Subject: 40 mm AC servo motor with flying leads

Hello,

We make servo drives and motors for machine builders. We need a small AC servo motor with two flying leads for horizontal feed and indexing axes, 20,000 a year. It is a mid-priced product: cost counts, but so does bearing life.

Our 230 V three-phase drive gives 1.85 A continuous and 4.9 A peak (crest values). We need 140 W, 0.32 N m continuous, 0.76 N m peak and 5,000 rpm. Position must be absolute, 17 bits a turn, with turns still counted when the mains is off. The drive supplies 5 V and a 3.6 V battery, and guards the winding by its thermal model. No holding brake is needed.

The motor bolts to a 200 x 200 x 6 mm aluminium plate, bored through at 30 H7, with two M4 threads on one diagonal of a 46 mm circle. The flange is 40 mm square. The shaft is 8 h6, ends 25 mm from the mounting face and takes a 3 x 3 x 15 key. It carries 76 N radially at half that length and 39 N pushing inward, for 20,000 h at full speed.

Motors stand in a row at 45 mm pitch. There is 85 mm behind the plate, and on one side the cable outlets may reach 40 mm from the axis. Please stay under 0.55 kg without leads. Each lead is at least 0.75 m long and ends in a circular plastic receptacle: shell 13 with nine positions for power, shell 17 with 28 for feedback.

Air reaches 40 °C. Some users add a shaft seal; with it, the motor should meet IP65, connectors excepted.

Our plant does winding, board assembly, moulding, machining, presswork and casting. Regular suppliers cover forgings, sintered parts, extrusions, rubber, springs, spinnings and surface treatment.

Regards,
Product management, motors

---

**What the ratings ask of each part**

The drive's current is fixed, so the winding must give at least 0.32 / 1.85 = 0.173 N m per crest ampere while hot. The shaft load acts 12.5 mm in front of the mounting face. The 40 mm flange and the 30 mm pilot are given, which leaves the inside of a 40 mm square for the motor and 85 mm of length for everything behind the plate.

**A stator wound tooth by tooth**

I choose a permanent-magnet synchronous motor with twelve tooth coils and eight poles. The stack is 36 mm across, 28 mm long, with a 19 mm bore. Each tooth carries 76 turns of 0.3 mm wire, and four coils in series make a phase. With hot magnets I estimate 0.1 mWb in a tooth, or 1.5 T in its 2.4 x 28 mm section. The phase then links 4 x 76 x 0.0001 = 0.030 Wb, and torque is 1.5 x 4 pole pairs x 0.030 x 1.85 = 0.34 N m. At 4.9 A, saturation should leave about 0.85 N m. At 5,000 rpm the winding generates about 112 V crest between lines, well below the 325 V of a rectified 230 V supply.

A one-piece stator ring would be simpler to stack, but a winding needle wants a lane of some 2 mm in each slot. That leaves room for about 43 of the 76 turns, and torque at 1.85 A drops to 0.19 N m. Thinner wire could restore the turns, but with about 64 W of copper loss instead of 36 W. So the stator is twelve separate segments, wound while open on both sides and then closed by tongue and groove.

The rotor has two rows of eight N48SH magnets. Cogging repeats every 15 degrees, so offsetting the rows by 7.5 degrees cancels most of it. A 0.1 mm glass-fibre band leaves a running gap of 0.3 mm. Brass rings at both ends take the balancing holes.

**Two corners for the machine, two for the motor**

The plate uses one diagonal. Behind those two holes the casing is relieved for the M4 heads, and the other two corners stay full and carry M3 x 50 tie screws from the rear into the flange, with 5.5 mm of thread. Relieving all four corners would leave an M3 through hole at best 0.6 mm of metal round it.

The wall between the 36 mm bore and a relief is 1.05 mm. That rules out a die-cast barrel: 1 degree of draft over 38 mm would take away 0.66 mm of it. The barrel is therefore extruded 6063-T6, which needs no draft. The shields and the encoder cover have pockets, bosses and pads, so they are die cast in A380, with the fits machined.

**The rear bearing holds the shaft**

The bearings are 49.1 mm apart. The 76 N acts 15.4 mm ahead of the front one, which gives 100 N there and 24 N at the rear. The front bearing is a 6900, 10 x 22 x 6; the rear is a 606, 6 x 17 x 6.

One bearing must be located. If it were the front one, the length errors of housing, shields and shaft would all enter the encoder's optical gap. So the rear outer ring is bonded between a lip and a snap ring, and a wave washer preloads the front ring with 18 N. Preload and inward thrust add up to 57 N on the 606. Its equivalent load is 0.56 x 24 + 1.65 x 57 = 107 N, and (2260 / 107)³ million turns at 5,000 rpm is about 31,000 h.

The shaft is C45. Bending stress is highest in the slotted 8 mm core seat, at about 27 MPa. Even tripled for notches, that is 81 MPa, against a fatigue strength of about 250 MPa.

**An encoder on the motor's own bearings**

A self-contained encoder is easy to fit. But two 3 mm bearings, a 3 mm spacer and a 6 mm coupling would add 15 mm, and 89.5 mm does not fit behind the plate. Instead a 22 mm glass disc sits on a hub screwed to the shaft's tail. One reflective chip reads it across 1.5 mm, with 0.4 mm of tolerance each way. Its 256 lines, divided by 512, give 131,072 counts. A small two-pole magnet lets the battery-fed circuit count turns.

The price is a centring step: the disc is set on the turning shaft before its glue cures, and the remaining run-out is stored in the encoder.

**Heat, insulation and sealing**

At 0.32 N m and full speed I estimate 36 W of copper loss and 4 W in the iron. With one motor on the given plate at 40 °C, that puts the rear shield near 95 °C and the encoder board near 100 °C. So the coil insulators are glass-filled PPS, the seals are fluororubber and the encoder chip is rated for 125 °C.

O-rings seal the three casing joints and the cover screws. The front collar has an empty pocket, 17 mm across and 3 mm deep, round a 9 mm shaft journal for the optional seal.

**Leads that leave sideways**

Straight rear exits would spend length on the outlets and the cable bend, so both leads leave on one side. In each outlet a rubber bush is squeezed onto a machined pad and onto the 6 mm jacket, and only the cores pass the wall. The phase cores run under an arch of a moulded guard, which keeps them off the rotor, to a ring-shaped board that joins the coils. The earth core is screwed to the rear shield. The feedback lead keeps one turn of slack inside the cover, so its plug can be reached with the cover held off.

**What 20,000 a year pays for**

That volume carries casting dies, injection moulds and lamination tools. Draft is 1 degree on most outside faces and up to 3 degrees in cored pockets. Shaft, balance rings and encoder hub are turned, since they are round and carry close fits. Bearings, magnets, screws, seals, code disc and connectors are bought.

**Assembly and service**

Wind the teeth, close the ring, solder the connection board and impregnate. Bond the stator into the warmed housing. Fit the power lead to the open rear shield, solder its phases and seat the shield. Guide the rotor in from the front on a fixture, because the magnets pull sideways. Add the front shield and tie screws, then base, hub, disc, board and cover. For service, the encoder board comes off with two screws and one plug once the cover is open.

**Check against the brief**

- Continuous and peak torque: 0.34 and 0.85 N m calculated; to be tested. The continuous margin is only 6%, and the drag of iron, bearings and seal comes out of it; if the test falls short, the stack must grow into the 10.5 mm of spare length.
- 140 W and 5,000 rpm: 0.27 N m is enough at that speed, and the voltage suffices; heating to be tested.
- Position: 131,072 counts and battery-backed turns by design; accuracy to be tested.
- Plate, flange, shaft and key: met, to the given sizes: 30 h7 pilot, 40 mm flange, 4.5 mm holes on the 46 mm circle, 8 h6 shaft to 25 mm, 18 mm keyway for the 15 mm key.
- Bearing life: about 31,000 h against fatigue, for 20,000 h asked, at the rear bearing, which carries the thrust; grease life near 95 °C is not shown: a high-temperature grease must be specified and its life worked out.
- Length behind the plate: met, 74.5 of 85 mm.
- Row pitch: met, 40.1 of 45 mm over the label.
- Outlets: met, 34.5 of 40 mm from the axis to the end of the rubber boot.
- Mass: met, 0.46 of 0.55 kg.
- Leads: met, about 0.90 m for power and 0.85 m for feedback against 0.75 m, with the given receptacles.
- 40 °C air: to be tested with one motor; missed with four fully loaded on one plate at 45 mm pitch. They give off 160 W, and 160 / (0.13 m² of plate and casings x 10 W/m²K) is about 120 K, so they near 160 °C against the encoder chip's 125 °C. Before release, such a row needs forced air or less continuous torque, still to be worked out and not yet in the model: which would the buyer prefer? The polyester slot film sits against the coils and is rated for about 130 °C; if they stay hotter than that, it must become polyimide.
- IP65 with a shaft seal: to be tested.
- Cost: not costed; piece prices and tool costs are still to be worked out.

The shaft turns freely once the torque is cut, so a moving axis could crush a hand. The motor is therefore released only for a braked stop: the drive brings the axis to rest, and a safety relay with delayed contacts then cuts the torque (stop category 1 of IEC 60204-1). The manual has to show this circuit and tell each machine builder to set the delay from the inertia of the axis.

Two more weak spots stay open. The winding has no sensor of its own, so the heating test must set the drive's thermal model. And the rotor core's press fit puts an estimated 270 MPa into sheet that yields at 325 MPa, which 0.0024 mm more interference would reach. So its bore needs tight control: tolerances and the notch at the core's tab must be worked out before release, or the fit eased.

design.py (build123d, millimetres) builds the pieces and their assembly, and ends with product, the parts list, where each made piece names the folder of its shop programs. Its other words: bodies: what moves as one, the first standing still; joins: how the copies of a body hold; joints: a tree, each at 0 in the pose drawn; flexible: thin and springy; order: each copy with the way it comes from, and how far; show: about six seconds of the product at work; stands: false if it is held, hung or bolted down; mounted: what a wall, door or bench holds; set: formed after fitting; part_of: the larger machine; in_place: wound, tied or threaded where it sits; carries: the load of its use; yearly: how many are made in a year; spec: the ratings, loads, sizes and flows of such a product; drives: what moves each axis; tools: tool points with their payload; harnesses: wires and cables with their ends, holds and runs, cut to length. Part 1 of 2:

FILE: design.py
"""40 mm AC servo motor with two flying leads: 230 V, 0.32 N m, 5000 rpm, 17-bit multi-turn encoder.

Pieces on the motor's axis are built with Z toward the rear, X toward the cable side and Y up.
Angles about the axis count from the cable side upward.
"""
from math import cos, radians, sin, sqrt, tan

from build123d import *


# Mounting face: 40 mm servo flange, PCD 46, pilot 30 h7
FRAME = 40
CORNER_R = 1.5
RELIEF_R = 4
RELIEF_AT = 12.3
BOLT_CIRCLE = 46
MOUNT_HOLE = 4.5
MOUNT_ANGLE, TIE_ANGLE = 135, 45
FLANGE_T = 5
PILOT_D, PILOT_H = 30, 2.5
COLLAR_D, COLLAR_H = 20, 4.5
SEAL_BORE = 17  # for the optional shaft seal, which this motor lacks
SEAL_DEPTH, SEAL_LIP_D = 3, 15.5  # the lip stops that seal short of the bearing

# Casing, from the mounting face to the rear
FRONT_L, HOUSING_L, REAR_L, COVER_L = 8, 38, 8.5, 20
REAR_X = FRONT_L + HOUSING_L
COVER_X = REAR_X + REAR_L
END_X = COVER_X + COVER_L
DRAFT, CORE_DRAFT = 1, 3
LEAD_IN = 0.3
SLIP = 0.03  # play of a spigot in its bore
PRESS = 0.012  # interference of the rotor's keyed core and its rings: 270 MPa in the sheet, which yields at 325
SHRINK = 0.03  # closes the stator's joints: 110 MPa in the housing's thinnest wall; it is bonded too, as heat takes this fit away
BORE = 36  # stator seat and all three spigots
LAND_D = 35  # the extruded bore, left as the stator's stop
SPIGOT_L, SPIGOT_ID = 2.5, 33
SEAT_DEPTH = SPIGOT_L + 0.2
ORING_ID, ORING_CORD = 35, 0.7  # squeezed 28%, it fills 70% of its groove
GROOVE_D, GROOVE_W, GROOVE_AT = ORING_ID, 1.1, 0.6
FRONT_BOSS_D, FRONT_BOSS_END, FRONT_WEB = 25, 5.7, 3.5
RIM_ROOM_D, RIM_ROOM_DEPTH = 33.7, 4.7  # both spigots are bored to clear the insulators, and leave the coils 1.5 of air
REAR_BOSS_D, REAR_BOSS_END, REAR_POCKET = 20.4, 0.9, 6.5
REAR_LIP_D = 14
POCKET_R, ROOT_R = 0.8, 0.5
TIE_SEAT, TIE_HOLE, TIE_SCREW_L = 6.5, 3.4, 50
PLATFORM_X = COVER_X + SPIGOT_L
CUP_D, CUP_EDGE_R = 39, 1.2
CUP_ID, CUP_FLOOR, CUP_DRAFT = 35.2, 2, 2.5
SHOULDER_L = 4
COVER_SCREW_R, COVER_SCREW_ANGLE, COVER_SCREW_L = 14.5, 90, 20
COVER_BOSS_D = 4.2
M2_CLEAR = 2.2
HEAD_SINK_D, HEAD_SINK = 4.4, 1.6
SCREW_SEAL_ID, SCREW_SEAL_CORD, GLAND_D, GLAND_DEPTH = 2, 0.6, 3.4, 0.48  # an O-ring under each cover screw, squeezed 20%
EARTH_R, EARTH_ANGLE, LUG_T, EARTH_WASHER_T = 13.3, 247, 0.8, 0.4
EARTH_SEAT_D, EARTH_SEAT_H = 6.4, 0.3  # a raised, spot-faced seat for the 6 mm lug
EARTH_SEAT = REAR_POCKET - EARTH_SEAT_H

# Cable outlets
FEEDBACK_PAD, PAD_STOCK, PAD_W = 21, 0.6, 22
POWER_PAD = 21.5  # holds its outlet clear of housing and cover
OUTLET_L, OUTLET_W, OUTLET_T = 22, 10, 2.5
TOWER_D, TOWER_H = 12.2, 10
OUTLET_PITCH = 17
POWER_X, FEEDBACK_X = REAR_X + REAR_L / 2, 68
CABLE_HOLE = 4.8  # only the cores pass the wall, in the bush's neck
OUTLET_TAP, OUTLET_DRILL = 4.1, 4.7  # depths
POCKET_D, POCKET_H = 9.6, 7.5
FOOT_D, FOOT_H, GLAND_RING_D = 7.2, 1, 10.3  # the bush's sealing foot, which the gland ring shuts in
BUSH_D, BUSH_BORE, BUSH_SQUEEZE = 9.4, 5.8, 1
NECK_BORE, NECK_L, JACKET_AT = 3.2, 5.4, 2  # the jacket ends on a shoulder in the bush
BOOT_D, BOOT_H = 7.8, 13
CABLE_D = 6

# Bearings: bore, outside, width, and where inner and outer ring end
FRONT_BEARING = (10, 22, 6, 13.8, 14.3)  # 6900
REAR_BEARING = (6, 17, 6, 9.5, 9.9)  # 606, the located one: C 2260 N, 31,000 h at 5000 rpm under both rated loads and the preload
REAR_SEAT_D = REAR_BEARING[1] + 0.02  # the outer ring is bonded in, so it has no end play and cannot creep
BEARING_GRIP = 0.006  # k5 journals
FRONT_BEARING_X, REAR_BEARING_X = -0.1, 49
HUB_X = REAR_BEARING_X + REAR_BEARING[2]
WAVE_GAP, WAVE_FREE, WAVE_T = 0.7, 1.2, 0.25
REAR_CLIP_D, CLIP_GROOVE_W, CLIP_T, CLIP_W = 17.8, 1.1, 1, 1.7  # a ring without lugs in the DIN 472 groove for a 17 mm bore

# Shaft: 8 h6, with an empty keyway for a DIN 6885 key of 3 x 3 x 15
SHAFT_D, SHAFT_OUT = 8, 25
KEY_W, KEY_DEPTH, KEYWAY_L, KEY_ANGLE = 3, 1.8, 18, 18
TIP_GROOVE_D, TIP_GROOVE_W, TIP_GROOVE_AT = 7, 0.95, 1.1  # DIN 6799, size 7
CENTRE_D = 2
SEAL_JOURNAL_D, JOURNAL_PROUD = 9, 0.5  # a pulley stops on the journal's step, clear of the collar
SHAFT_COLLAR_D, CORE_SEAT_D, NECK_D = 11.6, 8, 7.6
CORE_LEAD = 1  # length of the taper that leads the core onto its seat
SHAFT_END_X = 58.7
TAB_W, TAB_DEPTH = 2, 0.8  # the slot that keys the rotor core
TAIL_TAP, TAIL_DRILL = 5.2, 6.5

# Stator: twelve tooth segments of 0.35 sheet, wound one by one and then closed into a ring
SLOTS, SHEET, SHEETS = 12, 0.35, 80
HALF_PITCH = 180 / SLOTS
STACK_L = SHEET * SHEETS  # each bonded stack is gauged to within 0.2 of this, by a sheet more or less
STACK_ROOM = 1.2  # between the stack and the front spigot
STACK_X = FRONT_L + SPIGOT_L + STACK_ROOM
STACK_END_X = STACK_X + STACK_L
STATOR_BORE = 19
TOOTH_W, TIP_AT, YOKE_AT, SLOT_MOUTH, SLOT_R = 2.4, 10.1, 15.65, 1.4, 0.3
TONGUE_AT, TONGUE_R = 17.1, 0.4
# A liner wraps each side of a coil all round, so two films part the phases. It stands past the stack: 2.45 of creepage to the steel
LINER_T, LINER_LAP, LINER_PLAY, FLAP_LAP = 0.15, 2.3, 0.02, 2.1
SADDLE_R, INSULATOR_H, LEAD_CHEEK_H, CHEEK_DRAFT = 0.4, 5, 8, 0.5
SADDLE_H = LINER_LAP + SADDLE_R
INNER_CHEEK_W, OUTER_CHEEK_W, RIM_D = 3.6, 8.2, 33.5
WIRE_NOTCH_W, WIRE_NOTCH_H = 1.6, 1
# 76 turns of 0.3 wire a tooth, four coils in series, star. With the magnets at 105 C and 0.02 of gap in each joint a tooth carries 0.1 mWb,
# which gives 0.34 N m at 1.85 A crest, 0.85 N m at 4.9 A and 112 V crest between lines at 5000 rpm; a phase has 5.7 ohms cold.
# At 0.32 N m it loses 36 W in the hot copper and 4 W in the iron: on a 200 x 200 x 6 aluminium plate at 40 C the rear shield reaches 95 C
WIRE_D, WIRE_OVER = 0.3, 0.35  # bare, and over grade 2 enamel
COIL_LAYERS = (15, 14, 15, 14, 11, 7)  # turns in each nested layer, counted from the tooth
COIL_END_AT, COIL_END_PITCH, COIL_PAD_AT = 15.25, 3, 13.9
RING_OD, RING_T, FILM_ID, FILM_T = 30.2, 0.8, 20.8, 0.25
RING_X = STACK_END_X + INSULATOR_H
PHASE_PAD_AT, PHASE_TEETH = (12.2, 0.6), (5, 6, 7)
GUARD_ID, GUARD_T, GUARD_H, GUARD_PILOT_L, GUARD_PLAY = 21.2, 0.8, 3, 2.3, 0.1
GUARD_KEY_W, GUARD_KEY_TO = 1.3, 10.3
ARCH_ANGLE, ARCH_W, ARCH_GAP = 105, 2, 2.8  # the phase wires run under it

# Rotor: 8 poles in two rows, 7.5 degrees apart
POLES, STAGGER = 8, 7.5
CORE_SHEET = 0.5  # the rotor's flux is steady, so it needs no thin sheet
CORE_SHEETS = round(STACK_L / CORE_SHEET)
CORE_D, ROTOR_D = 13.4, 18.2
RIB_W, RIB_H = 0.6, 0.4  # the ribs space the magnets
MAGNET_EDGE, GLUE_LINE = 1.5, 0.03  # with the stagger, cogging is 1% of the rated torque
BAND_T = 0.1  # leaves a running gap of 0.3
END_RING_D, END_RING_T = 17.6, 2.4

# Encoder
BASE_D, BASE_T, BASE_H = 32, 1.2, 7
BASE_WALL_ID, BASE_PILOT_L, BASE_HOLE = 24.2, 1.2, 11.6
BASE_SCREW_R, BASE_SCREW_ANGLE = 13, 45
POST_R, POST_ANGLE, POST_D, POST_HOLE, POST_DEPTH = 13.8, 135, 4.2, 1.7, 5.5
PEG_ANGLES, PEG_POST_D, PEG_HOLE = (15, 180), 2.6, 1.5  # two pegs locate the board, one way round only
BASE_PLAY = 0.04  # of the pilot and of the pegs
NOTCH_R = 3
DISC_D, DISC_ID, DISC_T, DISC_X = 22, 7, 1, 60.6  # 1.5 under the detector, which bears 0.4 of offset each way
DISC_FLOAT = 0.2  # the disc is centred within this play on the turning shaft, to 0.005, before its glue is cured
TRACK_R, OPTIC_ANGLE = 9.3, 180
HUB_D, HUB_FLANGE_D, HUB_FLANGE_T, HUB_END_X = 8.5, 13.6, 1, 62.8
HUB_WEB, HUB_HOLE, HUB_RECESS = 1.5, 2.7, 5.3
HUB_PLAY = 0.006  # 6 H6/g5
TURN_MAGNET_D, TURN_MAGNET_T = 10, 1
DETECTOR_W, DETECTOR_T = 5, 0.9
BOARD_D, BOARD_T = 32.6, 1.2
BOARD_X = PLATFORM_X + BASE_H

# Circular plastic connectors: shell 13 with 9 ways for power, shell 17 with 28 ways for feedback.
# Places along the axis count from the mouth; "ways" lists the cavities from number 1 on.
POWER = dict(thread=20.6, mouth=16.2, flange=25, flats=21.8, flange_at=10.5, barrel=21.2, shell_at=26, shell=23, neck=17.5, end=62, rear_thread=19.05,
             floor=13, pin=1.6, pin_tip=4.3, ribs=10, used=(1, 2, 3, 5),
             ways=[(3.8 * (1 - k), 3.8 * (1 - row)) for row in range(3) for k in range(3)])
FEEDBACK = dict(thread=26.6, mouth=22.2, flange=30.4, flats=30.6, flange_at=11, barrel=26, shell_at=13.5, shell=27, neck=18.5, end=50, rear_thread=23.8,
                floor=12, pin=1, pin_tip=2.5, ribs=8, used=(6, 13, 14, 22, 23, 24),
                ways=[(2.9 * ((count - 1) / 2 - k), 2.9 * (2.5 - row)) for row, count in enumerate((3, 5, 6, 6, 5, 3)) for k in range(count)])
PLUG_FLANGE_T, REAR_THREAD_L, INSERT_T, SHELL_WALL = 2.2, 6, 7, 1.8
GRIP_L, GRIP_RIB_W, GRIP_RIB_H, GRIP_LIP_L = 11, 2.4, 1, 1.4
SEAM_W, SEAM_H = 0.3, 0.15
CLAMP_L, CLAMP_D, CLAMP_PITCH, CLAMP_GAP, SADDLE_T = 7, 24, 17, 1, 5
THREAD_LEAD, THREAD_L = 8, 7
EARTH_LEAD = 1.8  # the earth pin mates first
CAVITY_SHOULDER, BARREL_END, BARREL_STEP, PIN_PLAY = 1.5, 7.6, 0.2, 0.03
LANCE_L, LANCE_T, LANCE_OUT = 3, 0.15, 0.38
SLEEVE_D, SLEEVE_L = 8, 14

# Labels and cable tie
LABEL_L, LABEL_W, LABEL_T, LABEL_R, LABEL_OFFSET = 28, 20.5, 0.1, 0.5, 4.3
TOP_LABEL_X, SIDE_LABEL_X = 26, 28
STRAP_W, STRAP_T, STRAP_X = 4.6, 1.3, 13.6
AXIS_Z = FRAME / 2 + STRAP_T

UP = (Align.CENTER, Align.CENTER, Align.MIN)
DOWN = (Align.CENTER, Align.CENTER, Align.MAX)


def polar(radius, angle):
    return radius * cos(radians(angle)), radius * sin(radians(angle))


def turned_by(point, angle):
    return tuple(Vector(point).rotate(Axis.Z, angle))[:2]


def lean(height, angle=DRAFT):
    return height * tan(radians(angle))


def section(*points):
    """Half section through the axis, from (radius, z) corners."""
    with BuildSketch(Plane.XZ) as half:
        with BuildLine():
            Polyline(*points, close=True)
        make_face()
    return half.sketch


def reliefs(angle):
    """The room for screw heads in two opposite corners."""
    with BuildSketch() as corners:
        with PolarLocations((RELIEF_AT + FRAME / 4) * sqrt(2), 2, angle, rotate=False):
            RectangleRounded(FRAME / 2, FRAME / 2, RELIEF_R)
    return corners.sketch


def body_outline():
    """The square frame, relieved behind the two mounting holes."""
    with BuildSketch() as outline:
        Rectangle(FRAME, FRAME)
        add(reliefs(MOUNT_ANGLE), mode=Mode.SUBTRACT)
        fillet([v for v in outline.vertices() if max(abs(v.X), abs(v.Y)) > FRAME / 2 - 0.01], CORNER_R)
    return outline.sketch


def cast_frame(length):
    """The frame's outline as a shield has it, drafted toward the rear."""
    with BuildPart() as part:
        extrude(body_outline(), length)
        draft(part.faces().filter_by(Axis.Z, reverse=True), Plane.XY, DRAFT)
    return part.part


def spigot(shoulder, way):
    """Outer edge of a spigot with its O-ring groove, from the shoulder to the tip."""
    r, root = (BORE - SLIP) / 2, GROOVE_D / 2
    edge = [(r, 0), (r, GROOVE_AT), (root, GROOVE_AT), (root, GROOVE_AT + GROOVE_W), (r, GROOVE_AT + GROOVE_W),
            (r, SPIGOT_L - LEAD_IN), (r - LEAD_IN, SPIGOT_L)]
    return [(radius, shoulder + way * z) for radius, z in edge]


def cored_pocket(boss_d, boss_end, mouth, floor):
    """Section of the cast ring pocket between a shield's bearing boss and its spigot."""
    inner = boss_d / 2 + lean(abs(floor - boss_end), CORE_DRAFT)
    taper = lean(abs(floor - mouth), CORE_DRAFT)
    with BuildSketch(Plane.XZ) as pocket:
        with BuildLine():
            Polyline((inner - taper, mouth), (inner, floor), (SPIGOT_ID / 2 - taper, floor), (SPIGOT_ID / 2, mouth), close=True)
        make_face()
        fillet([v for v in pocket.vertices() if abs(v.Y - floor) < 0.01], POCKET_R)
    return pocket.sketch


def blind_tap(d, pitch, tapped, drilled):
    """A blind tapped hole from z = 0 down, with its drill's point."""
    core = (d - pitch) / 2
    with BuildPart() as hole:
        revolve(section((0, 0), (d / 2, 0), (d / 2, -tapped), (core, -tapped), (core, -drilled), (0, -drilled - lean(core, 20))), Axis.Z)
    return hole.part


def outlet_face(pad, z=0):
    """The milled pad under a cable outlet."""
    return Plane((pad, 0, z), x_dir=(0, 1, 0), z_dir=(1, 0, 0))


def rim_room(tip, way):
    """Section of the bore in a spigot that takes the insulators' rim; way points into it."""
    r, floor = RIM_ROOM_D / 2, tip + way * RIM_ROOM_DEPTH
    return section((r - 1, tip), (r + LEAD_IN, tip), (r, tip + way * LEAD_IN), (r, floor), (r - 1, floor))


def ring(outside, inside, height):
    with BuildPart() as part:
        with BuildSketch():
            Circle(outside / 2)
            Circle(inside / 2, mode=Mode.SUBTRACT)
        extrude(amount=height)
    return part.part


# ---- Casing ----

def make_front_shield():
    seat, seal, floor = FRONT_BEARING[1] / 2, SEAL_BORE / 2, FRONT_BEARING_X - WAVE_GAP
    lip, stop = SEAL_LIP_D / 2, SEAL_DEPTH - COLLAR_H
    with BuildPart() as part:
        with BuildSketch():
            RectangleRounded(FRAME, FRAME, CORNER_R)
        extrude(amount=FLANGE_T, taper=DRAFT)
        add(cast_frame(FRONT_L))
        revolve(section((0, 0), (PILOT_D / 2, 0), (PILOT_D / 2, LEAD_IN - PILOT_H), (PILOT_D / 2 - LEAD_IN, -PILOT_H), (COLLAR_D / 2, -PILOT_H),
                        (COLLAR_D / 2, LEAD_IN - COLLAR_H), (COLLAR_D / 2 - LEAD_IN, -COLLAR_H), (0, -COLLAR_H)), Axis.Z)
        revolve(section((0, FRONT_L), *spigot(FRONT_L, 1), (0, FRONT_L + SPIGOT_L)), Axis.Z)
        revolve(cored_pocket(FRONT_BOSS_D, FRONT_BOSS_END, FRONT_L + SPIGOT_L, FRONT_WEB), Axis.Z, mode=Mode.SUBTRACT)
        with Locations((0, 0, FRONT_BOSS_END)):
            Cylinder(FRONT_BOSS_D / 2 + 1, FRONT_L, align=UP, mode=Mode.SUBTRACT)
        revolve(rim_room(FRONT_L + SPIGOT_L, -1), Axis.Z, mode=Mode.SUBTRACT)
        revolve(section((0, -COLLAR_H), (seal + LEAD_IN, -COLLAR_H), (seal, LEAD_IN - COLLAR_H), (seal, stop), (lip, stop), (lip, floor), (seat, floor),
                        (seat, FRONT_BOSS_END - LEAD_IN), (seat + LEAD_IN, FRONT_BOSS_END), (0, FRONT_BOSS_END)), Axis.Z, mode=Mode.SUBTRACT)
        with PolarLocations(BOLT_CIRCLE / 2, 2, MOUNT_ANGLE):
            Hole(MOUNT_HOLE / 2)
        with PolarLocations(BOLT_CIRCLE / 2, 2, TIE_ANGLE):
            Hole(3 / 2)  # M3
            Cone(3 / 2 + LEAD_IN, 3 / 2, LEAD_IN, align=UP, mode=Mode.SUBTRACT)
    return part.part


def make_stator_housing():
    r, stop, seat = BORE / 2, STACK_END_X - FRONT_L, HOUSING_L - SEAT_DEPTH
    with BuildPart() as part:
        extrude(body_outline(), HOUSING_L)
        revolve(section((0, 0), (r + LEAD_IN, 0), (r, LEAD_IN), (r, stop), (LAND_D / 2, stop), (LAND_D / 2, seat), (r, seat),
                        (r, HOUSING_L - LEAD_IN), (r + LEAD_IN, HOUSING_L), (0, HOUSING_L)), Axis.Z, mode=Mode.SUBTRACT)
        with PolarLocations(BOLT_CIRCLE / 2, 2, TIE_ANGLE):
            Hole(TIE_HOLE / 2)
    return part.part


def rear_shield_block(length):
    """The rear shield's drafted outside: frame, outlet pad and the seats of the tie screws."""
    with BuildPart() as part:
        add(cast_frame(length))
        with BuildSketch():
            Rectangle(POWER_PAD + PAD_STOCK, PAD_W, align=(Align.MIN, Align.CENTER))
        extrude(amount=length, taper=DRAFT)
        with BuildSketch(Plane.XY.offset(TIE_SEAT)):
            add(reliefs(TIE_ANGLE))
        extrude(amount=REAR_L, mode=Mode.SUBTRACT)
        seat_edges = part.edges().filter_by_position(Axis.Z, TIE_SEAT - 0.01, TIE_SEAT + 0.01)
        fillet([e for e in seat_edges if min(abs(e.center().X), abs(e.center().Y)) < RELIEF_AT + RELIEF_R / 2], ROOT_R)
    return part.part


def earth_boss():
    """The earth lug's seat as cast, on the floor of the rear shield's pocket."""
    height, top = EARTH_SEAT_H + PAD_STOCK, EARTH_SEAT_D / 2 - 0.1
    with BuildPart() as boss:
        with Locations((*polar(EARTH_R, EARTH_ANGLE), REAR_POCKET)):
            Cone(top, top + lean(height, CORE_DRAFT), height, align=DOWN)
    return boss.part


def make_rear_shield():
    seat, lip, top = REAR_SEAT_D / 2, REAR_LIP_D / 2, REAR_L + SPIGOT_L
    clip, floor = REAR_BEARING_X - REAR_X, HUB_X - REAR_X
    with BuildPart() as part:
        add(rear_shield_block(REAR_L))
        split(bisect_by=outlet_face(POWER_PAD), keep=Keep.BOTTOM)
        revolve(section((0, 0), *spigot(0, -1), (0, -SPIGOT_L)), Axis.Z)
        revolve(section((0, REAR_L), *spigot(REAR_L, 1), (0, top)), Axis.Z)
        revolve(cored_pocket(REAR_BOSS_D, REAR_BOSS_END, -SPIGOT_L, REAR_POCKET), Axis.Z, mode=Mode.SUBTRACT)
        with Locations((0, 0, REAR_BOSS_END)):
            Cylinder(REAR_BOSS_D / 2 + 1, REAR_L, align=DOWN, mode=Mode.SUBTRACT)
        revolve(rim_room(-SPIGOT_L, 1), Axis.Z, mode=Mode.SUBTRACT)
        add(earth_boss())
        with Locations((*polar(EARTH_R, EARTH_ANGLE), EARTH_SEAT)):
            Cylinder(EARTH_SEAT_D / 2, REAR_L, align=DOWN, mode=Mode.SUBTRACT)
        revolve(section((0, REAR_BOSS_END), (seat + LEAD_IN, REAR_BOSS_END), (seat, REAR_BOSS_END + LEAD_IN), (seat, floor), (lip, floor),
                        (lip, top - LEAD_IN), (lip + LEAD_IN, top), (0, top)), Axis.Z, mode=Mode.SUBTRACT)
        with Locations((0, 0, clip)):
            Cylinder(REAR_CLIP_D / 2, CLIP_GROOVE_W, align=DOWN, mode=Mode.SUBTRACT)
        with PolarLocations(BOLT_CIRCLE / 2, 2, TIE_ANGLE):
            Hole(TIE_HOLE / 2)
        with PolarLocations(COVER_SCREW_R, 2, COVER_SCREW_ANGLE):
            Hole(2 / 2)  # M2
        with PolarLocations(BASE_SCREW_R, 2, BASE_SCREW_ANGLE):
            Hole(2 / 2)  # M2
        with Locations(polar(EARTH_R, EARTH_ANGLE)):
            Hole(2.5 / 2)  # M2.5
        with Locations(outlet_face(POWER_PAD, POWER_X - REAR_X)):
            Hole(CABLE_HOLE / 2, POWER_PAD - SPIGOT_ID / 2 + 1.5)
            with GridLocations(OUTLET_PITCH, 0, 2, 1):
                add(blind_tap(2, 0.4, OUTLET_TAP, OUTLET_DRILL), mode=Mode.SUBTRACT)
    return part.part


def cover_shell():
    """The cover's cast shape: cup, two shoulders, cable boss and two screw bosses inside."""
    depth = COVER_L - CUP_FLOOR
    with BuildPart() as part:
        Cone(CUP_D / 2, CUP_D / 2 - lean(COVER_L), COVER_L, align=UP)
        fillet(part.edges().group_by(Axis.Z)[-1], CUP_EDGE_R)
        with BuildPart() as boss:
            with BuildSketch():
                RectangleRounded(FEEDBACK_PAD + PAD_STOCK, 2 * RELIEF_AT, 2, align=(Align.MIN, Align.CENTER))
            extrude(amount=COVER_L, taper=DRAFT)
            fillet(boss.edges().group_by(Axis.Z)[-1], CUP_EDGE_R)
        with BuildPart() as shoulders:
            with BuildSketch():
                RectangleRounded(2 * RELIEF_AT - 0.4, FRAME - 0.4, CORNER_R)
            extrude(amount=SHOULDER_L, taper=CORE_DRAFT)
            fillet(shoulders.edges().group_by(Axis.Z)[-1], POCKET_R)
        with BuildPart(mode=Mode.SUBTRACT) as room:
            Cone(CUP_ID / 2, CUP_ID / 2 - lean(depth, CUP_DRAFT), depth, align=UP)
            with BuildSketch(Plane.XY.offset(depth)):
                with PolarLocations(COVER_SCREW_R + 2, 2, COVER_SCREW_ANGLE):
                    SlotCenterToCenter(4, COVER_BOSS_D + 2 * lean(depth - SEAT_DEPTH, CUP_DRAFT))
            extrude(amount=SEAT_DEPTH - depth, taper=CUP_DRAFT, mode=Mode.SUBTRACT)
            fillet(room.edges().group_by(Axis.Z)[-1], POCKET_R)
    return part.part


def make_encoder_cover():
    r = BORE / 2
    with BuildPart() as part:
        add(cover_shell())
        split(bisect_by=outlet_face(FEEDBACK_PAD), keep=Keep.BOTTOM)
        revolve(section((0, 0), (r + LEAD_IN, 0), (r, LEAD_IN), (r, SEAT_DEPTH), (0, SEAT_DEPTH)), Axis.Z, mode=Mode.SUBTRACT)
        with Locations((0, 0, COVER_L)), PolarLocations(COVER_SCREW_R, 2, COVER_SCREW_ANGLE):
            CounterBoreHole(M2_CLEAR / 2, HEAD_SINK_D / 2, HEAD_SINK)
            Hole(GLAND_D / 2, HEAD_SINK + GLAND_DEPTH)
        with Locations(outlet_face(FEEDBACK_PAD, FEEDBACK_X - COVER_X)):
            Hole(CABLE_HOLE / 2, FEEDBACK_PAD - SPIGOT_ID / 2 + 1.5)
            with GridLocations(OUTLET_PITCH, 0, 2, 1):
                add(blind_tap(2, 0.4, OUTLET_TAP, OUTLET_DRILL), mode=Mode.SUBTRACT)
    return part.part


def make_cable_outlet():
    mouth, seat = BOOT_D / 2 + 0.05, GLAND_RING_D / 2 + 0.05
    with BuildPart() as part:
        with BuildSketch():
            RectangleRounded(OUTLET_L, OUTLET_W, 2.5)
        extrude(amount=OUTLET_T, taper=DRAFT)
        Cone(TOWER_D / 2, TOWER_D / 2 - lean(TOWER_H), TOWER_H, align=UP)
        fillet(part.edges().group_by(Axis.Z)[-1], 1)
        revolve(section((0, 0), (seat + lean(FOOT_H), 0), (seat, FOOT_H), (POCKET_D / 2, FOOT_H), (POCKET_D / 2 - lean(POCKET_H), POCKET_H),
                        (mouth, POCKET_H), (mouth - 0.05, TOWER_H), (0, TOWER_H)), Axis.Z, mode=Mode.SUBTRACT)
        with GridLocations(OUTLET_PITCH, 0, 2, 1):
            Hole(M2_CLEAR / 2)
    return part.part


def make_cable_bush():
    # Drawn free: the outlet squeezes it onto the pad, and closes it on the jacket by 8%
    grip, neck, top = BUSH_BORE / 2, CABLE_HOLE / 2, POCKET_H + BUSH_SQUEEZE
    with BuildPart() as part:
        revolve(section((grip, JACKET_AT), (NECK_BORE / 2, JACKET_AT), (NECK_BORE / 2, -NECK_L), (neck - LEAD_IN, -NECK_L), (neck, 2 * LEAD_IN - NECK_L),
                        (neck, 0), (FOOT_D / 2, 0), (FOOT_D / 2, FOOT_H), (BUSH_D / 2, FOOT_H), (BUSH_D / 2 - lean(top), top), (BOOT_D / 2, top),
                        (BOOT_D / 2, TOWER_H), (BOOT_D / 2 - 0.2, BOOT_H), (grip, BOOT_H)), Axis.Z)
    return part.part


def make_gland_ring():
    """Floor of the outlet's pocket: it keeps the rubber in where the pocket is wider than the pad."""
    return ring(GLAND_RING_D, FOOT_D, FOOT_H)


def make_label():
    with BuildPart() as part:
        with BuildSketch():
            RectangleRounded(LABEL_L, LABEL_W, LABEL_R)
        extrude(amount=LABEL_T)
    return part.part


# ---- Stator ----

def slot_middle(x, off=0.0):
    """The point at x that lies so far short of the slot's centre line; the tooth lies on the X axis."""
    return x, lean(x, HALF_PITCH) - off / cos(radians(HALF_PITCH))


def make_stator_lamination():
    """One tooth with its piece of yoke, open at both sides for winding; tongue and groove key it to its neighbours."""
    side = [slot_middle(STATOR_BORE / 2 - 1, SLOT_MOUTH / 2), slot_middle(TIP_AT, SLOT_MOUTH / 2), (TIP_AT, TOOTH_W / 2), (YOKE_AT, TOOTH_W / 2),
            slot_middle(YOKE_AT), slot_middle(BORE)]
    with BuildPart() as part:
        with BuildSketch() as sheet:
            Polygon(*[(x, -y) for x, y in side], *side[::-1], align=None)
            fillet(sheet.vertices().filter_by_position(Axis.Y, -TOOTH_W / 2, TOOTH_W / 2), SLOT_R)
            Circle((BORE + SHRINK) / 2, mode=Mode.INTERSECT)
            Circle(STATOR_BORE / 2, mode=Mode.SUBTRACT)
            with Locations(polar(TONGUE_AT, HALF_PITCH)):
                Circle(TONGUE_R - 0.01)
            with Locations(polar(TONGUE_AT, -HALF_PITCH)):
                Circle(TONGUE_R, mode=Mode.SUBTRACT)
        extrude(amount=SHEET)
    return part.part


def liner_path():
    """Middle line of the film: long flap, tooth's tip, flank, yoke, and the short flap that the long one laps."""
    inner, outer, flank = TIP_AT + LINER_T / 2, YOKE_AT - LINER_T / 2, (TOOTH_W + LINER_T) / 2
    over, under = LINER_T / 2 + LINER_PLAY, 1.5 * LINER_T + 2 * LINER_PLAY
    return [slot_middle(outer, over), slot_middle(inner, over), (inner, flank), (outer, flank),
            slot_middle(outer, under), slot_middle(outer - FLAP_LAP, under)]


def make_slot_liner():
    """Its two flaps stand open while the tooth is wound, and then close over the coil."""
    with BuildPart() as part:
        with BuildLine() as path:
            FilletPolyline(*liner_path(), radius=SLOT_R - LINER_T / 2)
        fold = path.wire()
        with BuildSketch(Plane(fold @ 0, x_dir=(0, 0, 1), z_dir=fold % 0)), Locations((STACK_L / 2, 0)):
            Rectangle(STACK_L + 2 * LINER_LAP, LINER_T)
        sweep(path=fold)
    return part.part


def tooth_cap(outer_height):
    """A saddle between two cheeks. The liners' ends locate it, so the tooth needs no peg hole in its flux path."""
    with BuildPart() as part:
        with BuildPart() as inner:
            with BuildSketch():
                Rectangle(TIP_AT, INNER_CHEEK_W, align=(Align.MIN, Align.CENTER))
                Rectangle(TIP_AT + LINER_T, TOOTH_W, align=(Align.MIN, Align.CENTER))
                Circle(STATOR_BORE / 2, mode=Mode.SUBTRACT)
            extrude(amount=INSULATOR_H)
            draft(inner.faces().filter_by(Axis.Z, reverse=True), Plane.XY, CHEEK_DRAFT)
        with BuildPart() as outer:
            with BuildSketch():
                with Locations((YOKE_AT, 0)):
                    Rectangle(RIM_D, OUTER_CHEEK_W, align=(Align.MIN, Align.CENTER))
                Circle(RIM_D / 2, mode=Mode.INTERSECT)
            extrude(amount=outer_height)
            draft(outer.faces().filter_by(Axis.Z, reverse=True), Plane.XY, CHEEK_DRAFT)
        with BuildSketch(Plane.YZ.offset(TIP_AT - 0.1)) as saddle:
            Rectangle(TOOTH_W, SADDLE_H, align=(Align.CENTER, Align.MIN))
            fillet(saddle.vertices().group_by(Axis.Y)[-1], SADDLE_R)
        extrude(amount=YOKE_AT - TIP_AT + 0.2)
    return part.part


def make_end_insulator():
    return tooth_cap(INSULATOR_H)


def make_lead_insulator():
    """Its tall cheek walls the connection ring off from the shield; two notches hold the coil's ends outward until the ring is on."""
    with BuildPart() as part:
        add(tooth_cap(LEAD_CHEEK_H))
        with BuildSketch(Plane.YZ.offset(YOKE_AT)), Locations((0, LEAD_CHEEK_H)), GridLocations(COIL_END_PITCH, 0, 2, 1):
            Trapezoid(WIRE_NOTCH_W, WIRE_NOTCH_H, 57, rotation=180, align=(Align.CENTER, Align.MIN))
        extrude(amount=RIM_D / 2 - YOKE_AT, mode=Mode.SUBTRACT)
    return part.part


def coil_envelope():
    """(x, build) along the tooth: each of the upper layers begins further out."""
    inner, outer = TIP_AT + LINER_T, YOKE_AT - LINER_T
    layers = [(outer - (turns - 0.5 + k % 2 / 2) * WIRE_OVER, WIRE_OVER * (1 + k * sqrt(3) / 2)) for k, turns in enumerate(COIL_LAYERS)]
    return [(inner + 0.05, layers[2][1]), *layers[3:], (outer - 0.05, layers[-1][1])]


def make_coil():
    """Six layers round the tooth on the X axis; start and finish are laid over the connection ring's edge onto their pads."""
    # The turns are drawn as one solid
    width, length, on_pad = TOOTH_W + 2 * LINER_T, STACK_L + 2 * SADDLE_H, STACK_L + INSULATOR_H + RING_T + WIRE_D / 2
    with BuildPart() as part:
        for x, build in coil_envelope():
            with BuildSketch(Plane.YZ.offset(x)), Locations((0, STACK_L / 2)):
                RectangleRounded(width + 2 * build, length + 2 * build, SADDLE_R + build)
        loft(ruled=True)
        with BuildSketch(Plane.YZ), Locations((0, STACK_L / 2)):
            RectangleRounded(width, length, SADDLE_R)
        extrude(amount=YOKE_AT, mode=Mode.SUBTRACT)
        for y in (COIL_END_PITCH / 2, -COIL_END_PITCH / 2):
            with BuildLine():
                FilletPolyline((COIL_END_AT, y, STACK_L + SADDLE_H), (COIL_END_AT, y, on_pad), (COIL_PAD_AT - 0.5, y, on_pad), radius=WIRE_D)
            with BuildSketch(Plane.XY.offset(STACK_L + SADDLE_H)), Locations((COIL_END_AT, y)):
                Circle(WIRE_D / 2)
            sweep()
    return part.part


def make_connection_ring():
    """All its joints are surface pads on the face away from the coils."""
    with BuildPart() as part:
        with BuildSketch():
            Circle(RING_OD / 2)
            Circle(STATOR_BORE / 2, mode=Mode.SUBTRACT)
            with PolarLocations(STATOR_BORE / 2, 1, HALF_PITCH):
                SlotOverall(2 * GUARD_KEY_TO - STATOR_BORE + GUARD_PLAY, GUARD_KEY_W + GUARD_PLAY, mode=Mode.SUBTRACT)
        extrude(amount=RING_T)
    return part.part


def make_insulating_disc():
    """Film between the connection ring and the coil heads."""
    return ring(RING_OD, FILM_ID, FILM_T)


def arch_opening():
    with BuildPart() as opening:
        with PolarLocations(GUARD_ID / 2 + GUARD_T, 1, ARCH_ANGLE):
            Box(ARCH_GAP, ARCH_W, ARCH_GAP, align=(Align.MIN, Align.CENTER, Align.MIN))
    return opening.part


def make_wire_guard():
    """Its keyed pilot locates the connection ring in the inner cheeks; its collar laps the bearing boss and shuts the wires off from the rotor."""
    pilot, collar, taper = (STATOR_BORE - GUARD_PLAY) / 2, GUARD_ID / 2, lean(GUARD_H)
    with BuildPart() as part:
        with BuildSketch(), PolarLocations(collar + 0.1, 1, ARCH_ANGLE):
            Rectangle(ARCH_GAP + 2 * GUARD_T, ARCH_W, align=(Align.MIN, Align.CENTER))
        extrude(amount=ARCH_GAP + GUARD_T, taper=DRAFT)
        add(arch_opening(), mode=Mode.SUBTRACT)
        revolve(section((pilot - GUARD_T, -GUARD_PILOT_L), (pilot - LEAD_IN, -GUARD_PILOT_L), (pilot, LEAD_IN - GUARD_PILOT_L), (pilot, 0),
                        (collar + GUARD_T, 0), (collar + GUARD_T - taper, GUARD_H), (collar, GUARD_H), (collar - taper, GUARD_T),
                        (pilot - GUARD_T, GUARD_T), (pilot - GUARD_T - taper, 0)), Axis.Z)
        with BuildSketch(), PolarLocations(STATOR_BORE / 2, 1, HALF_PITCH):
            SlotOverall(2 * GUARD_KEY_TO - STATOR_BORE, GUARD_KEY_W)
        extrude(amount=LEAD_IN - GUARD_PILOT_L, taper=DRAFT)
    return part.part


# ---- Rotor ----

def shaft_steps():
    """(diameter, where it ends) from the output end on; z = 0 is the mounting face."""
    return [(SHAFT_D, -COLLAR_H - JOURNAL_PROUD), (SEAL_JOURNAL_D, FRONT_BEARING_X - LEAD_IN),
            (FRONT_BEARING[0] + BEARING_GRIP, FRONT_BEARING_X + FRONT_BEARING[2]),
            (SHAFT_COLLAR_D, STACK_X - END_RING_T), (CORE_SEAT_D + PRESS, STACK_END_X + END_RING_T + CORE_LEAD),
            (NECK_D, REAR_BEARING_X), (REAR_BEARING[0] + BEARING_GRIP, HUB_X - LEAD_IN), (REAR_BEARING[0] - HUB_PLAY, SHAFT_END_X)]


def shaft_outline():
    """(radius, z) along the shaft, with a lead-in on each seat."""
    steps, outline, start = shaft_steps(), [], -SHAFT_OUT
    fronts = [LEAD_IN] * 3 + [0] * 5
    backs = [None] * 4 + [((CORE_SEAT_D - NECK_D) / 2, CORE_LEAD), None, None, (LEAD_IN, LEAD_IN)]
    for (d, end), front, back in zip(steps, fronts, backs):
        outline += [(d / 2 - front, start), (d / 2, start + front)] if front else [(d / 2, start)]
        outline += [(d / 2, end - back[1]), (d / 2 - back[0], end)] if back else [(d / 2, end)]
        start = end
    return outline


def make_shaft():
    with BuildPart() as part:
        revolve(section((0, lean(CENTRE_D / 2, 60) - SHAFT_OUT), (CENTRE_D / 2, -SHAFT_OUT), *shaft_outline(), (0, SHAFT_END_X)), Axis.Z)
        with Locations((0, 0, TIP_GROOVE_AT - SHAFT_OUT)):
            add(ring(SHAFT_D + 1, TIP_GROOVE_D, TIP_GROOVE_W), mode=Mode.SUBTRACT)
        with BuildSketch(Plane.YZ.offset(SHAFT_D / 2 - KEY_DEPTH)), Locations((0, -SHAFT_OUT)):
            SlotOverall(2 * KEYWAY_L, KEY_W, rotation=90)
        extrude(amount=SHAFT_D, mode=Mode.SUBTRACT)
        with BuildSketch(Plane.YZ.offset(CORE_SEAT_D / 2 - TAB_DEPTH)), Locations((0, REAR_BEARING_X)):
            SlotCenterToCenter(2 * (REAR_BEARING_X - STACK_X), TAB_W, rotation=90)
        extrude(amount=SHAFT_D, mode=Mode.SUBTRACT)
        with Locations((0, 0, SHAFT_END_X)):
            add(blind_tap(2.5, 0.45, TAIL_TAP, TAIL_DRILL), mode=Mode.SUBTRACT)
    return part.part


def make_rotor_lamination():
    """The tab lies half the stagger off a pole, so the rear half of the stack is the same sheet turned over."""
    with BuildPart() as part:
        with BuildSketch():
            Circle(CORE_D / 2)
            with PolarLocations(CORE_D / 2, POLES, STAGGER / 2 + 180 / POLES):
                Rectangle(2 * RIB_H, RIB_W)
            Circle(CORE_SEAT_D / 2, mode=Mode.SUBTRACT)
            with Locations((CORE_SEAT_D / 2 - TAB_DEPTH + 0.1, 0)):
                Rectangle(2 * TAB_DEPTH, TAB_W - 0.05, align=(Align.MIN, Align.CENTER))
        extrude(amount=CORE_SHEET)
    return part.part


def make_magnet():
    """A loaf that thins toward its edges, for a sine field."""
    seat = CORE_D / 2 + GLUE_LINE
    foot, edge = (turned_by((sqrt(r ** 2 - (RIB_W / 2 + 0.05) ** 2), -RIB_W / 2 - 0.05), 180 / POLES) for r in (seat, seat + MAGNET_EDGE))
    with BuildPart() as part:
        with BuildSketch():
            with BuildLine():
                ThreePointArc(foot, (seat, 0), (foot[0], -foot[1]))
                Line((foot[0], -foot[1]), (edge[0], -edge[1]))
                ThreePointArc((edge[0], -edge[1]), (ROTOR_D / 2, 0), edge)
                Line(edge, foot)
            make_face()
        extrude(amount=STACK_L / 2, dir=(0, 0, 1))
    return part.part


def make_magnet_band():
    # Tape wound wet over the magnets, drawn as a tube
    return ring(ROTOR_D + 2 * BAND_T, ROTOR_D, STACK_L)


def make_balance_ring():
    # The balancing holes differ from rotor to rotor and are left off
    with BuildPart() as part:
        add(ring(END_RING_D, CORE_SEAT_D, END_RING_T))
        chamfer(part.edges().group_by(Axis.Z)[-1], LEAD_IN)
    return part.part


# ---- Encoder ----

def hub_outline():
    seat, top = DISC_X - HUB_X, HUB_END_X - HUB_X
    pilot = (DISC_ID - DISC_FLOAT) / 2
    return [(HUB_D / 2 - LEAD_IN, 0), (HUB_D / 2, LEAD_IN), (HUB_D / 2, seat - HUB_FLANGE_T), (HUB_FLANGE_D / 2, seat - HUB_FLANGE_T),
            (HUB_FLANGE_D / 2, seat), (pilot, seat), (pilot, top - 0.2), (pilot - 0.2, top)]


def make_encoder_hub():
    """Its nose clamps the rear bearing's inner ring against the shaft's shoulder."""
    seat, top, bore = DISC_X - HUB_X, HUB_END_X - HUB_X, REAR_BEARING[0] / 2
    with BuildPart() as part:
        revolve(section(*hub_outline(), (HUB_RECESS / 2, top), (HUB_RECESS / 2, seat), (HUB_HOLE / 2, seat), (HUB_HOLE / 2, seat - HUB_WEB),
                        (bore, seat - HUB_WEB), (bore, LEAD_IN), (bore + LEAD_IN, 0)), Axis.Z)
    return part.part


def make_encoder_base():
    wall, pilot, taper = BASE_WALL_ID / 2, (REAR_LIP_D - BASE_PLAY) / 2, lean(BASE_H - BASE_T)
    with BuildPart() as part:
        revolve(section((BASE_HOLE / 2, -BASE_PILOT_L), (pilot - LEAD_IN, -BASE_PILOT_L), (pilot, LEAD_IN - BASE_PILOT_L), (pilot, 0), (BASE_D / 2, 0),
                        (BASE_D / 2, BASE_T), (wall + BASE_T + taper, BASE_T), (wall + BASE_T, BASE_H), (wall + taper, BASE_H), (wall, BASE_T),
                        (BASE_HOLE / 2, BASE_T)), Axis.Z)
        for angle, width in ((BASE_SCREW_ANGLE, 5.4), (BASE_SCREW_ANGLE + 180, 5.4), (COVER_SCREW_ANGLE, 7), (COVER_SCREW_ANGLE + 180, 7)):
            with BuildSketch(Plane((0, 0, BASE_T), x_dir=polar(1, angle + 90), z_dir=polar(1, angle))):  # gaps in the light wall
                Trapezoid(width, BASE_H, 90 + DRAFT, align=(Align.CENTER, Align.MIN))
            extrude(amount=BASE_D / 2, mode=Mode.SUBTRACT)
        with Locations((0, 0, BASE_T)), PolarLocations(POST_R, 2, POST_ANGLE):
            Cone(POST_D / 2, POST_D / 2 - taper, BASE_H - BASE_T, align=UP)
        with Locations((0, 0, BASE_H)), PolarLocations(POST_R, 2, POST_ANGLE):
            Cone(POST_HOLE / 2 - lean(POST_DEPTH), POST_HOLE / 2, POST_DEPTH, align=DOWN, mode=Mode.SUBTRACT)
        with PolarLocations(BASE_SCREW_R, 2, BASE_SCREW_ANGLE):
            Hole(M2_CLEAR / 2)
        with Locations(*[(*polar(POST_R, angle), BASE_H) for angle in PEG_ANGLES]):
            Cone(PEG_POST_D / 2, PEG_POST_D / 2 - taper, BASE_H - BASE_T, align=DOWN)
            Cylinder((PEG_HOLE - BASE_PLAY) / 2, BOARD_T + LEAD_IN, align=UP)
        chamfer(part.edges().group_by(Axis.Z)[-1], LEAD_IN)
        extrude(boss_notches(), BASE_T, mode=Mode.SUBTRACT)
    return part.part


def boss_notches():
    with BuildSketch() as notches:
        with PolarLocations(COVER_SCREW_R + 2, 2, COVER_SCREW_ANGLE):
            SlotCenterToCenter(4, 2 * NOTCH_R)
    return notches.sketch


def make_encoder_board():
    with BuildPart() as part:
        with BuildSketch():
            Circle(BOARD_D / 2)
            add(boss_notches(), mode=Mode.SUBTRACT)
        extrude(amount=BOARD_T)
        with PolarLocations(POST_R, 2, POST_ANGLE):
            Hole(M2_CLEAR / 2)
        with Locations(*[polar(POST_R, angle) for angle in PEG_ANGLES]):
            Hole(PEG_HOLE / 2)
    return part.part


def make_code_disc():
    return ring(DISC_D, DISC_ID, DISC_T)


def make_turn_magnet():
    return ring(TURN_MAGNET_D, DISC_ID, TURN_MAGNET_T)


def make_detector():
    with BuildPart() as part:
        Box(DETECTOR_W, DETECTOR_W, DETECTOR_T, align=DOWN)
    return part.part


# ---- Connectors ----

def receptacle(c):
    """Free-hanging receptacle: two-start coupling thread, five keyways, flange, insert and the backshell's thread."""
    r, back, behind = c["thread"] / 2, c["shell_at"] + REAR_THREAD_L, c["flange_at"] + PLUG_FLANGE_T
    hollow = c["rear_thread"] / 2 - 1.6
    with BuildPart() as groove:
        with BuildLine():
            Helix(THREAD_LEAD, THREAD_L, r, center=(0, 0, -1))
        with BuildSketch(Plane.XZ):
            Polygon((r - 0.8, -1.5), (r + 0.6, -2), (r + 0.6, 0), (r - 0.8, -0.5), align=None)
        sweep(is_frenet=True)
    with BuildPart() as part:
        revolve(section((0, c["floor"]), (c["mouth"] / 2, c["floor"]), (c["mouth"] / 2, 0), (r, 0), (r, c["flange_at"]), (c["flange"] / 2, c["flange_at"]),
                        (c["flange"] / 2, behind), (c["barrel"] / 2, behind), (c["barrel"] / 2, c["shell_at"]), (c["rear_thread"] / 2, c["shell_at"]),
                        (c["rear_thread"] / 2, back), (hollow, back), (hollow, c["floor"] + INSERT_T), (0, c["floor"] + INSERT_T)), Axis.Z)
        for start in (60, 240):
            add(groove.part, rotation=(0, 0, start), mode=Mode.SUBTRACT)
        with Locations((c["flats"], 0, 0), (-c["flats"], 0, 0)):
            Box(c["flats"], c["flats"], back, align=UP, mode=Mode.SUBTRACT)
        with BuildSketch():
            for angle, width in ((90, 3.2), (20, 1.6), (160, 1.6), (235, 1.6), (305, 1.6)):
                with PolarLocations(c["mouth"] / 2, 1, angle):
                    Rectangle(1.6, width)
        extrude(amount=c["floor"], mode=Mode.SUBTRACT)
        with Locations((0, 0, c["floor"] + INSERT_T)), Locations(*c["ways"]):
            CounterBoreHole(c["pin"] / 2 + PIN_PLAY, c["pin"] / 2 + 2 * BARREL_STEP, INSERT_T - CAVITY_SHOULDER, INSERT_T)
    return part.part


def backshell(c):
    """Ribbed nut with a lip, cone with its mould seam, and the fixed jaw of the cable clamp; z = 0 is its front edge."""
    r, neck, end = c["shell"] / 2, c["neck"] / 2, c["end"] - c["shell_at"]
    jaw = end - CLAMP_L
    cone = [(r, GRIP_L + 1), (neck, jaw - SHELL_WALL)]
    with BuildPart() as part:
        revolve(section((c["rear_thread"] / 2, 0), (r, 0), *cone, (neck, jaw), (SLEEVE_D / 2 + 1, jaw),
                        (SLEEVE_D / 2 + 1, jaw - SHELL_WALL), (neck - SHELL_WALL, jaw - SHELL_WALL), (c["rear_thread"] / 2, GRIP_L)), Axis.Z)
        add(ring(c["shell"] + 1.6 * GRIP_RIB_H, c["rear_thread"], GRIP_LIP_L))
        with BuildSketch(Plane.XZ):
            Polygon(*[(x + SEAM_H, z) for x, z in cone], *[(x - SEAM_H, z) for x, z in cone[::-1]], align=None)
            mirror(about=Plane.YZ)
        extrude(amount=SEAM_W / 2, both=True)
        with BuildSketch():
            with PolarLocations(r, c["ribs"]):
                RectangleRounded(2 * GRIP_RIB_H, GRIP_RIB_W, 0.6)
        extrude(amount=GRIP_L)
        with BuildSketch(Plane.XY.offset(jaw)):
            Circle(CLAMP_D / 2)
            with Locations((0, -CLAMP_GAP / 2)):
                Rectangle(CLAMP_D, CLAMP_D, align=(Align.CENTER, Align.MIN), mode=Mode.SUBTRACT)
            Circle(SLEEVE_D / 2 - 0.1, mode=Mode.SUBTRACT)
        extrude(amount=CLAMP_L)
        with Locations(Plane.ZX.shift_origin((0, 0, jaw + CLAMP_L / 2))), GridLocations(0, CLAMP_PITCH, 1, 2):
            Hole(2.3 / 2)
    return part.part


def make_power_receptacle():
    return receptacle(POWER)


def make_feedback_receptacle():
    return receptacle(FEEDBACK)


def make_power_backshell():
    return backshell(POWER)


def make_feedback_backshell():
    return backshell(FEEDBACK)

def make_clamp_saddle():
    with BuildPart() as part:
        with BuildSketch():
            with Locations((0, CLAMP_GAP / 2)):
                RectangleRounded(CLAMP_D - 1, SADDLE_T, 1, align=(Align.CENTER, Align.MIN))
                RectangleRounded(CLAMP_PITCH - 6.4, SADDLE_T + 3, 2.5, align=(Align.CENTER, Align.MIN))
            Circle(SLEEVE_D / 2 - 0.1, mode=Mode.SUBTRACT)
        extrude(amount=CLAMP_L / 2 - 0.2, both=True)
        with Locations(Plane.ZX), GridLocations(0, CLAMP_PITCH, 1, 2):
            Hole(3.1 / 2)
    return part.part


def contact_pin(c, longer=0.0):
    """Crimp pin: its barrel stops behind the cavity's shoulder, two lances spring out in front of it; z = 0 is the insert's face."""
    r, tip = c["pin"] / 2, c["pin_tip"] - c["floor"] - longer
    with BuildPart() as part:
        revolve(section((0, tip), (r, tip), (r, CAVITY_SHOULDER), (r + BARREL_STEP, CAVITY_SHOULDER), (r + BARREL_STEP, BARREL_END), (0, BARREL_END)), Axis.Z)
        fillet(part.edges().filter_by(GeomType.CIRCLE).sort_by(Axis.Z)[0], 0.8 * r)
        for angle in (45, 225):
            with BuildSketch(Plane.XZ.rotated((0, 0, angle))):
                Polygon((r - LANCE_T, -LANCE_L), (r, -LANCE_L), (r + LANCE_OUT, 0), (r + LANCE_OUT - LANCE_T, 0), align=None)
            extrude(amount=r / 3, both=True)
    return part.part


def make_power_pin():
    return contact_pin(POWER)


def make_earth_pin():
    return contact_pin(POWER, EARTH_LEAD)


def make_feedback_pin():
    return contact_pin(FEEDBACK)


def make_lead_sleeve():
    return ring(SLEEVE_D, CABLE_D, SLEEVE_L)


# ---- Standard parts ----

def bearing_inner(size):
    return ring(size[3], size[0], size[2])


def bearing_outer(size):
    with BuildPart() as part:
        add(ring(size[1], size[4], size[2]))
        chamfer(part.edges().filter_by(GeomType.CIRCLE).group_by(SortBy.RADIUS)[-1], LEAD_IN)
    return part.part


def make_wave_washer():
    """Three waves, drawn at the free height: it preloads both bearings with 18 N."""
    swing = (WAVE_FREE - WAVE_T) / 2
    edges = [Edge.make_spline([Vector(*polar(r, a), swing * cos(radians(3 * a)) - WAVE_T / 2) for a in range(0, 360, 10)], periodic=True)
             for r in (SEAL_BORE / 2 + 0.3, FRONT_BEARING[1] / 2 - 0.2)]
    with BuildPart() as part:
        add(Solid.extrude(Face.make_surface_from_curves(*edges), (0, 0, WAVE_T)))
    return part.part


def make_circlip():
    with BuildPart() as part:
        add(ring(REAR_CLIP_D, REAR_CLIP_D - 2 * CLIP_W, CLIP_T))
        with BuildSketch():
            Polygon((0, 0), polar(REAR_CLIP_D, -15), polar(REAR_CLIP_D, 15), align=None)
        extrude(amount=CLIP_T, mode=Mode.SUBTRACT)
    return part.part


def o_ring(bore, cord):
    with BuildPart() as part:
        Torus((bore + cord) / 2, cord / 2)
    return part.part


def make_earth_washer():
    # Its teeth are drawn flat
    return ring(5.5, 2.7, EARTH_WASHER_T)


def pan_screw(d, length, head_d, head_h, point=0.0):
    tip = [(d / 2, point - length), (d / 10, -length)] if point else [(d / 2, 0.12 * d - length), (0.38 * d, -length)]
    with BuildPart() as part:
        revolve(section((0, head_h), (head_d / 2, head_h), (head_d / 2, 0), (d / 2, 0), *tip, (0, -length)), Axis.Z)
        fillet(part.edges().filter_by(GeomType.CIRCLE).sort_by(Axis.Z)[-1], 0.55 * head_h)
        for plane in (Plane.XZ, Plane.YZ):
            with BuildSketch(plane), Locations((0, head_h)):
                Trapezoid(0.55 * head_d, 0.55 * head_h, 55, rotation=180, align=(Align.CENTER, Align.MIN))
            extrude(amount=d / 10, both=True, mode=Mode.SUBTRACT)
    return part.part


# The strap's middle line as (y, z) from the motor's axis: from the head over the hank, under the motor and back through the head
SNUG = FRAME / 2 + STRAP_T / 2
STRAP_PATH = [(-8, SNUG + LABEL_T), (31, 24.5), (43, 19.5), (51, 9), (54, -4), (50, -15), (40, -SNUG), (-SNUG - LABEL_T, -SNUG),
              (-SNUG - LABEL_T, 11.9), (-11.9, SNUG + LABEL_T)]
STRAP_RADII = [30, 24, 20, 17, 17, 18, CORNER_R + STRAP_T / 2, 3]
TAIL_PATH = [(-10.3, 24), (-14.2, 38), (-22.2, 60)]
HEAD_SIZE, HEAD_AT = (7, 5.4, 7.6), -10.5


def make_cable_tie():
    # Drawn closed in one solid, without pawl and teeth
    with BuildPart() as part:
        with Locations((HEAD_AT, FRAME / 2 + LABEL_T)):
            Box(*HEAD_SIZE, align=(Align.CENTER, Align.MIN, Align.CENTER))
        fillet(part.edges(), 1)
        with BuildLine() as loop:
            FilletPolyline(*STRAP_PATH, radius=STRAP_RADII)
        with BuildSketch(Plane(loop.wire() @ 0, x_dir=(0, 0, 1), z_dir=loop.wire() % 0)):
            Rectangle(STRAP_W, STRAP_T)
        sweep(path=loop.wire())
        for (y, z), width in zip(TAIL_PATH, (STRAP_W, STRAP_W, 2.4)):
            with BuildSketch(Plane((y, z, 0), x_dir=(0, 0, 1), z_dir=(0, 1, 0))):
                Rectangle(width, STRAP_T)
        loft()
    return part.part


# ---- Places ----

MOTOR = Plane((0, 0, AXIS_Z), x_dir=(0, 1, 0), z_dir=(1, 0, 0)).location
FLIP = Rot(180, 0, 0)


def on_axis(x, angle=0.0, radius=0.0):
    return MOTOR * Rot(0, 0, angle) * Pos(radius, 0, x)


def lying(mouth, toward, roll):
    """A connector with its mouth at one point and its cable end toward another."""
    way = Vector(toward) - Vector(mouth)
    return Plane(mouth, x_dir=Vector(0, 0, 1).cross(way), z_dir=way).location * Rot(0, 0, roll)


POWER_PLUG = lying((-104.5, 38, 25.5), (-47, 49, 12.6), -135)
FEEDBACK_PLUG = lying((-82.7, 0.7, 15.6), (-40, 26.5, 14), 90)
POWER_SHELL = POWER_PLUG * Pos(0, 0, POWER["shell_at"]) * Rot(0, 0, 265)
FEEDBACK_SHELL = FEEDBACK_PLUG * Pos(0, 0, FEEDBACK["shell_at"]) * Rot(0, 0, 170)
CLAMPS = [shell * Pos(0, 0, c["end"] - c["shell_at"] - CLAMP_L / 2) for shell, c in ((POWER_SHELL, POWER), (FEEDBACK_SHELL, FEEDBACK))]
OUTLETS = [MOTOR * outlet_face(pad, x).location for pad, x in ((POWER_PAD, POWER_X), (FEEDBACK_PAD, FEEDBACK_X))]
PAIR = (0, 180)
TEETH = [k * 360 / SLOTS for k in range(SLOTS)]
MAGNET_PLACES = [on_axis(STACK_X + row * STACK_L / 2, KEY_ANGLE + (0.5 - row) * STAGGER + k * 360 / POLES) for row in (0, 1) for k in range(POLES)]
HALF_STACK = CORE_SHEETS // 2

if __name__ == "__main__":
    stator_lamination, rotor_lamination, liner = make_stator_lamination(), make_rotor_lamination(), make_slot_liner()
    end_insulator, lead_insulator, gland_ring = make_end_insulator(), make_lead_insulator(), make_gland_ring()
    coil, magnet, balance_ring, seal = make_coil(), make_magnet(), make_balance_ring(), o_ring(ORING_ID, ORING_CORD)
    outlet, bush, label, saddle, sleeve = make_cable_outlet(), make_cable_bush(), make_label(), make_clamp_saddle(), make_lead_sleeve()
    power_pin, feedback_pin = make_power_pin(), make_feedback_pin()
    cover_screw, screw_seal = pan_screw(2, COVER_SCREW_L, 4, 1.6), o_ring(SCREW_SEAL_ID, SCREW_SEAL_CORD)
    tie_screw, outlet_screw, base_screw = pan_screw(3, TIE_SCREW_L, 6, 2.4), pan_screw(2, 6, 4, 1.6), pan_screw(2, 5, 4, 1.6)
    board_screw, clamp_screw = pan_screw(2, 6, 3.8, 1.66, 1.6), pan_screw(2.9, 13, 5.5, 2.4, 2.3)
    seal_at = GROOVE_AT + GROOVE_W / 2
    assembly = Compound(children=[
        on_axis(0) * make_front_shield(),  # Front shield-1
        on_axis(FRONT_L) * make_stator_housing(),  # Stator housing-1
        on_axis(REAR_X) * make_rear_shield(),  # Rear shield-1
        on_axis(COVER_X) * make_encoder_cover(),  # Encoder cover-1
        *[on_axis(x) * seal for x in (FRONT_L + seal_at, REAR_X - seal_at, COVER_X + seal_at)],  # Joint seal
        *[on_axis(REAR_X + TIE_SEAT, TIE_ANGLE + a, BOLT_CIRCLE / 2) * tie_screw for a in PAIR],  # Tie screw
        *[on_axis(END_X - HEAD_SINK - GLAND_DEPTH / 2, COVER_SCREW_ANGLE + a, COVER_SCREW_R) * screw_seal for a in PAIR],  # Screw seal
        *[on_axis(END_X - HEAD_SINK, COVER_SCREW_ANGLE + a, COVER_SCREW_R) * cover_screw for a in PAIR],  # Cover screw
        on_axis(REAR_X + EARTH_SEAT - LUG_T, EARTH_ANGLE, EARTH_R) * FLIP * make_earth_washer(),  # Earth washer-1
        on_axis(REAR_X + EARTH_SEAT - LUG_T - EARTH_WASHER_T, EARTH_ANGLE, EARTH_R) * FLIP * pan_screw(2.5, 5, 5, 2.1),  # Earth screw-1
        *[on_axis(STACK_X + k * SHEET, a) * stator_lamination for a in TEETH for k in range(SHEETS)],  # Stator lamination
        *[place * liner for a in TEETH for place in (on_axis(STACK_X, a), on_axis(STACK_END_X, a) * FLIP)],  # Slot liner
        *[on_axis(STACK_X, a) * FLIP * end_insulator for a in TEETH],  # End insulator
        *[on_axis(STACK_END_X, a) * lead_insulator for a in TEETH],  # Lead insulator
        *[on_axis(STACK_X, a) * coil for a in TEETH],  # Coil
        on_axis(RING_X) * make_connection_ring(),  # Connection ring-1
        on_axis(RING_X - FILM_T) * make_insulating_disc(),  # Insulating disc-1
        on_axis(RING_X + RING_T) * make_wire_guard(),  # Wire guard-1
        on_axis(0, KEY_ANGLE) * make_shaft(),  # Shaft-1
        *[on_axis(STACK_X + k * CORE_SHEET, KEY_ANGLE) * rotor_lamination for k in range(HALF_STACK)],  # Rotor lamination
        *[on_axis(STACK_X + (k + 1) * CORE_SHEET, KEY_ANGLE) * FLIP * rotor_lamination for k in range(HALF_STACK, CORE_SHEETS)],  # Rotor lamination
        *[place * magnet for place in MAGNET_PLACES],  # Magnet
